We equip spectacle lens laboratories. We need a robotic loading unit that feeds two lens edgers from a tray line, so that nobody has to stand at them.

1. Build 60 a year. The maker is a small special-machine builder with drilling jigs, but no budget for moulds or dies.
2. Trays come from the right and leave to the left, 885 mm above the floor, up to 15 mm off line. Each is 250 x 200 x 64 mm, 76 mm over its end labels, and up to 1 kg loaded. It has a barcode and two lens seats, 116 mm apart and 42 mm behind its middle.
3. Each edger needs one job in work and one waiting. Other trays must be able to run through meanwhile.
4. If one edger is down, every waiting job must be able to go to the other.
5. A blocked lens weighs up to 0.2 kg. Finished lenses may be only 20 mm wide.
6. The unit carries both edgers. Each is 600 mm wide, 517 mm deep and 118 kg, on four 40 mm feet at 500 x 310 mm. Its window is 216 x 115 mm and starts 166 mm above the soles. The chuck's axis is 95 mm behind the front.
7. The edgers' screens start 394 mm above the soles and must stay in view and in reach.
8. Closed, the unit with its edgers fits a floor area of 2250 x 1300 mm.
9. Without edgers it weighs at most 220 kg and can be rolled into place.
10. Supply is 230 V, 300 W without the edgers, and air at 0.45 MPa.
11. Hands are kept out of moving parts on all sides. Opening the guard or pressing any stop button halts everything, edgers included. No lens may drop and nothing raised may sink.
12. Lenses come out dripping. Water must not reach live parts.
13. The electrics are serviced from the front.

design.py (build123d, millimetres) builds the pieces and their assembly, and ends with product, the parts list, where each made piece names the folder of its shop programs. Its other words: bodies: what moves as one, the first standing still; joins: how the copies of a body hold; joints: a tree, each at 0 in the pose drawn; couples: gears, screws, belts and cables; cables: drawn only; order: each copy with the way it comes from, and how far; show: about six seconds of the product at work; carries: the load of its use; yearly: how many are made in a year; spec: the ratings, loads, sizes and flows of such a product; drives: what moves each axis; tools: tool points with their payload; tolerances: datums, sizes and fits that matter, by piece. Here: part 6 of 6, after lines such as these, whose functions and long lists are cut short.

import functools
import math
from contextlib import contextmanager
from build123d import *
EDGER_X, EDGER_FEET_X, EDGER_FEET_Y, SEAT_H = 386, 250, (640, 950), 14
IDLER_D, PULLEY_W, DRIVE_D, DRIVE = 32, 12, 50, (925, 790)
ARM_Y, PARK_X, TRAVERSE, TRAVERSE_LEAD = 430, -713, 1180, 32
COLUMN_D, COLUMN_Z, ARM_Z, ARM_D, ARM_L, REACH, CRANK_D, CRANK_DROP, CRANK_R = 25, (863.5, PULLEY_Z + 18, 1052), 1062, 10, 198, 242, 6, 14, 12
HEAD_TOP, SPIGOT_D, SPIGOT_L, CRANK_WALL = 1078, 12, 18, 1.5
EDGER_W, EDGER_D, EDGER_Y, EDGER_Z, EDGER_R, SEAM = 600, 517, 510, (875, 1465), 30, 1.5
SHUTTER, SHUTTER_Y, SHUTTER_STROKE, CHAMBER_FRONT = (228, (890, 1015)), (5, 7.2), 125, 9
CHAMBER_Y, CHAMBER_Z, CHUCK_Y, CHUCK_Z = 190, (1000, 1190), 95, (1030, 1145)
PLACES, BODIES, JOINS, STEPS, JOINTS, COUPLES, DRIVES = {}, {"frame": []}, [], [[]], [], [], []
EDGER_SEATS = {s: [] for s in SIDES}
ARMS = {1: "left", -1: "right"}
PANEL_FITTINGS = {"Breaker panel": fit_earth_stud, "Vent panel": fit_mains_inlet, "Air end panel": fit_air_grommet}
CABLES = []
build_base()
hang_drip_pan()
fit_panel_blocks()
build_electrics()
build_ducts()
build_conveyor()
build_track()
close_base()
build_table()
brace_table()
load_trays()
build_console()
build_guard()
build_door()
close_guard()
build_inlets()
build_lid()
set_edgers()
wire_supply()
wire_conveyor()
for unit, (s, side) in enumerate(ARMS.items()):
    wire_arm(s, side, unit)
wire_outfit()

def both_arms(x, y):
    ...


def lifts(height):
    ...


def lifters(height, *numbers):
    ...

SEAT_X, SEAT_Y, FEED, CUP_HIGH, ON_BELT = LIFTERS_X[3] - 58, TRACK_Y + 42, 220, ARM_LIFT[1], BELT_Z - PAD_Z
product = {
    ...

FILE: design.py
    # Mains, 230 V 1.3 A: inlet, breaker 6 A, filter, first terminal block; earth goes to its own screw in the plate. The edgers have their own cords.
    #   Six more screws earth the breaker and inlet panels and the four corner posts; toothed washers and serrated blocks earth the other panels.
    # 230 V through both contactors in series: two servo drivers (5 A peak), each with one cable to its traverse motor and encoder and one to its home switch.
    # 24 V 10 A from the power supply, second terminal block: controller board (0.6 A), safety relay, and from it the two contactor coils.
    # 24 V through both contactors: belt driver (3 A) for the conveyor motor, and three stepper drivers (2.2 A an axis), whose nine axes are lifters 1 to 4,
    #   the stopper, and lift and swing of the left and the right arm. Each axis has a motor lead, a home input and, on lifters and lifts, a brake output.
    # 5 V 1 A, made on the board: processor, keypad scanner, reader. RS-485 joins the board to all six drivers; RS-232 to both edgers and the reader.
    # Board inputs: five tray sensors, pressure switch, two vacuum switches, the selector's two contacts, start, the keypad's matrix, the relay's state. Outputs: four ejector valves, three lamps.
    # The stop button, both guard switches and both edgers' stop buttons feed the safety relay on two channels. It drops both contactors and opens each
    #   edger's own stop circuit: drives, wheels and chucks stop, the brakes close and the vacuum stays. It pulls in again only when the reset button
    #   is pressed and let go, and only if the mirror contacts show that both contactors had opened. Each edger drives its own shutter.
    # Air, 0.45 MPa: regulator, manifold, two ejectors, and a tube through each drag chain to the column's rotary elbow. A hose drains the drip pan.
    "cables": CABLES,
    "order": STEPS[0],

    "show": [
        {"move": {**lifts(CUP_HIGH), **lifters(ON_BELT, 1, 4), "stopper": 127}, "seconds": 0.8},
        {"move": {**both_arms(SEAT_X, SEAT_Y), **lifters(0, 1, 4), "stopper": 0}, "seconds": 0.9},
        {"move": {**lifts(42), **lifters(-35, 2, 3)}, "seconds": 0.4},
        {"move": {**lifts(CUP_HIGH), **lifters(-70, 2, 3)}, "seconds": 0.4},
        {"move": {**both_arms(SEAT_X - 15, ARM_Y - 100), **lifters(ON_BELT, 2, 3)}, "seconds": 0.5},
        {"move": {**both_arms(EDGER_X, EDGER_Y - 20), **lifts(55)}, "seconds": 0.7},
        {"move": {**both_arms(EDGER_X, EDGER_Y + CHUCK_Y), **lifters(-70, 2, 3)}, "seconds": 0.7},
        {"move": {**lifts(25), **lifters(0, 2, 3)}, "seconds": 0.6},
        {"move": {**lifts(55), **both_arms(EDGER_X, EDGER_Y - 20), "conveyor": round(math.degrees(FEED / (DRIVE_D / 2))), "entry tray": FEED}, "seconds": 1.3},
        {"move": {f"{side} shutter": SHUTTER_STROKE for side in ARMS.values()}, "seconds": 0.6}],
    "carries": [{"on": EDGER_SEATS[-1] + EDGER_SEATS[1], "newtons": 2 * 1160}],
    "spec": {"grams": 198000 + 2 * 118000, "volts": 230, "watts": 300,
             "flows": [{"of": "air", "bar": -0.8, "in": [PARK_X + REACH, ARM_Y, ARM_Z - CRANK_DROP - 4], "out": [PARK_X, ARM_Y, HEAD_TOP - 8], "bore": 2}]},
}
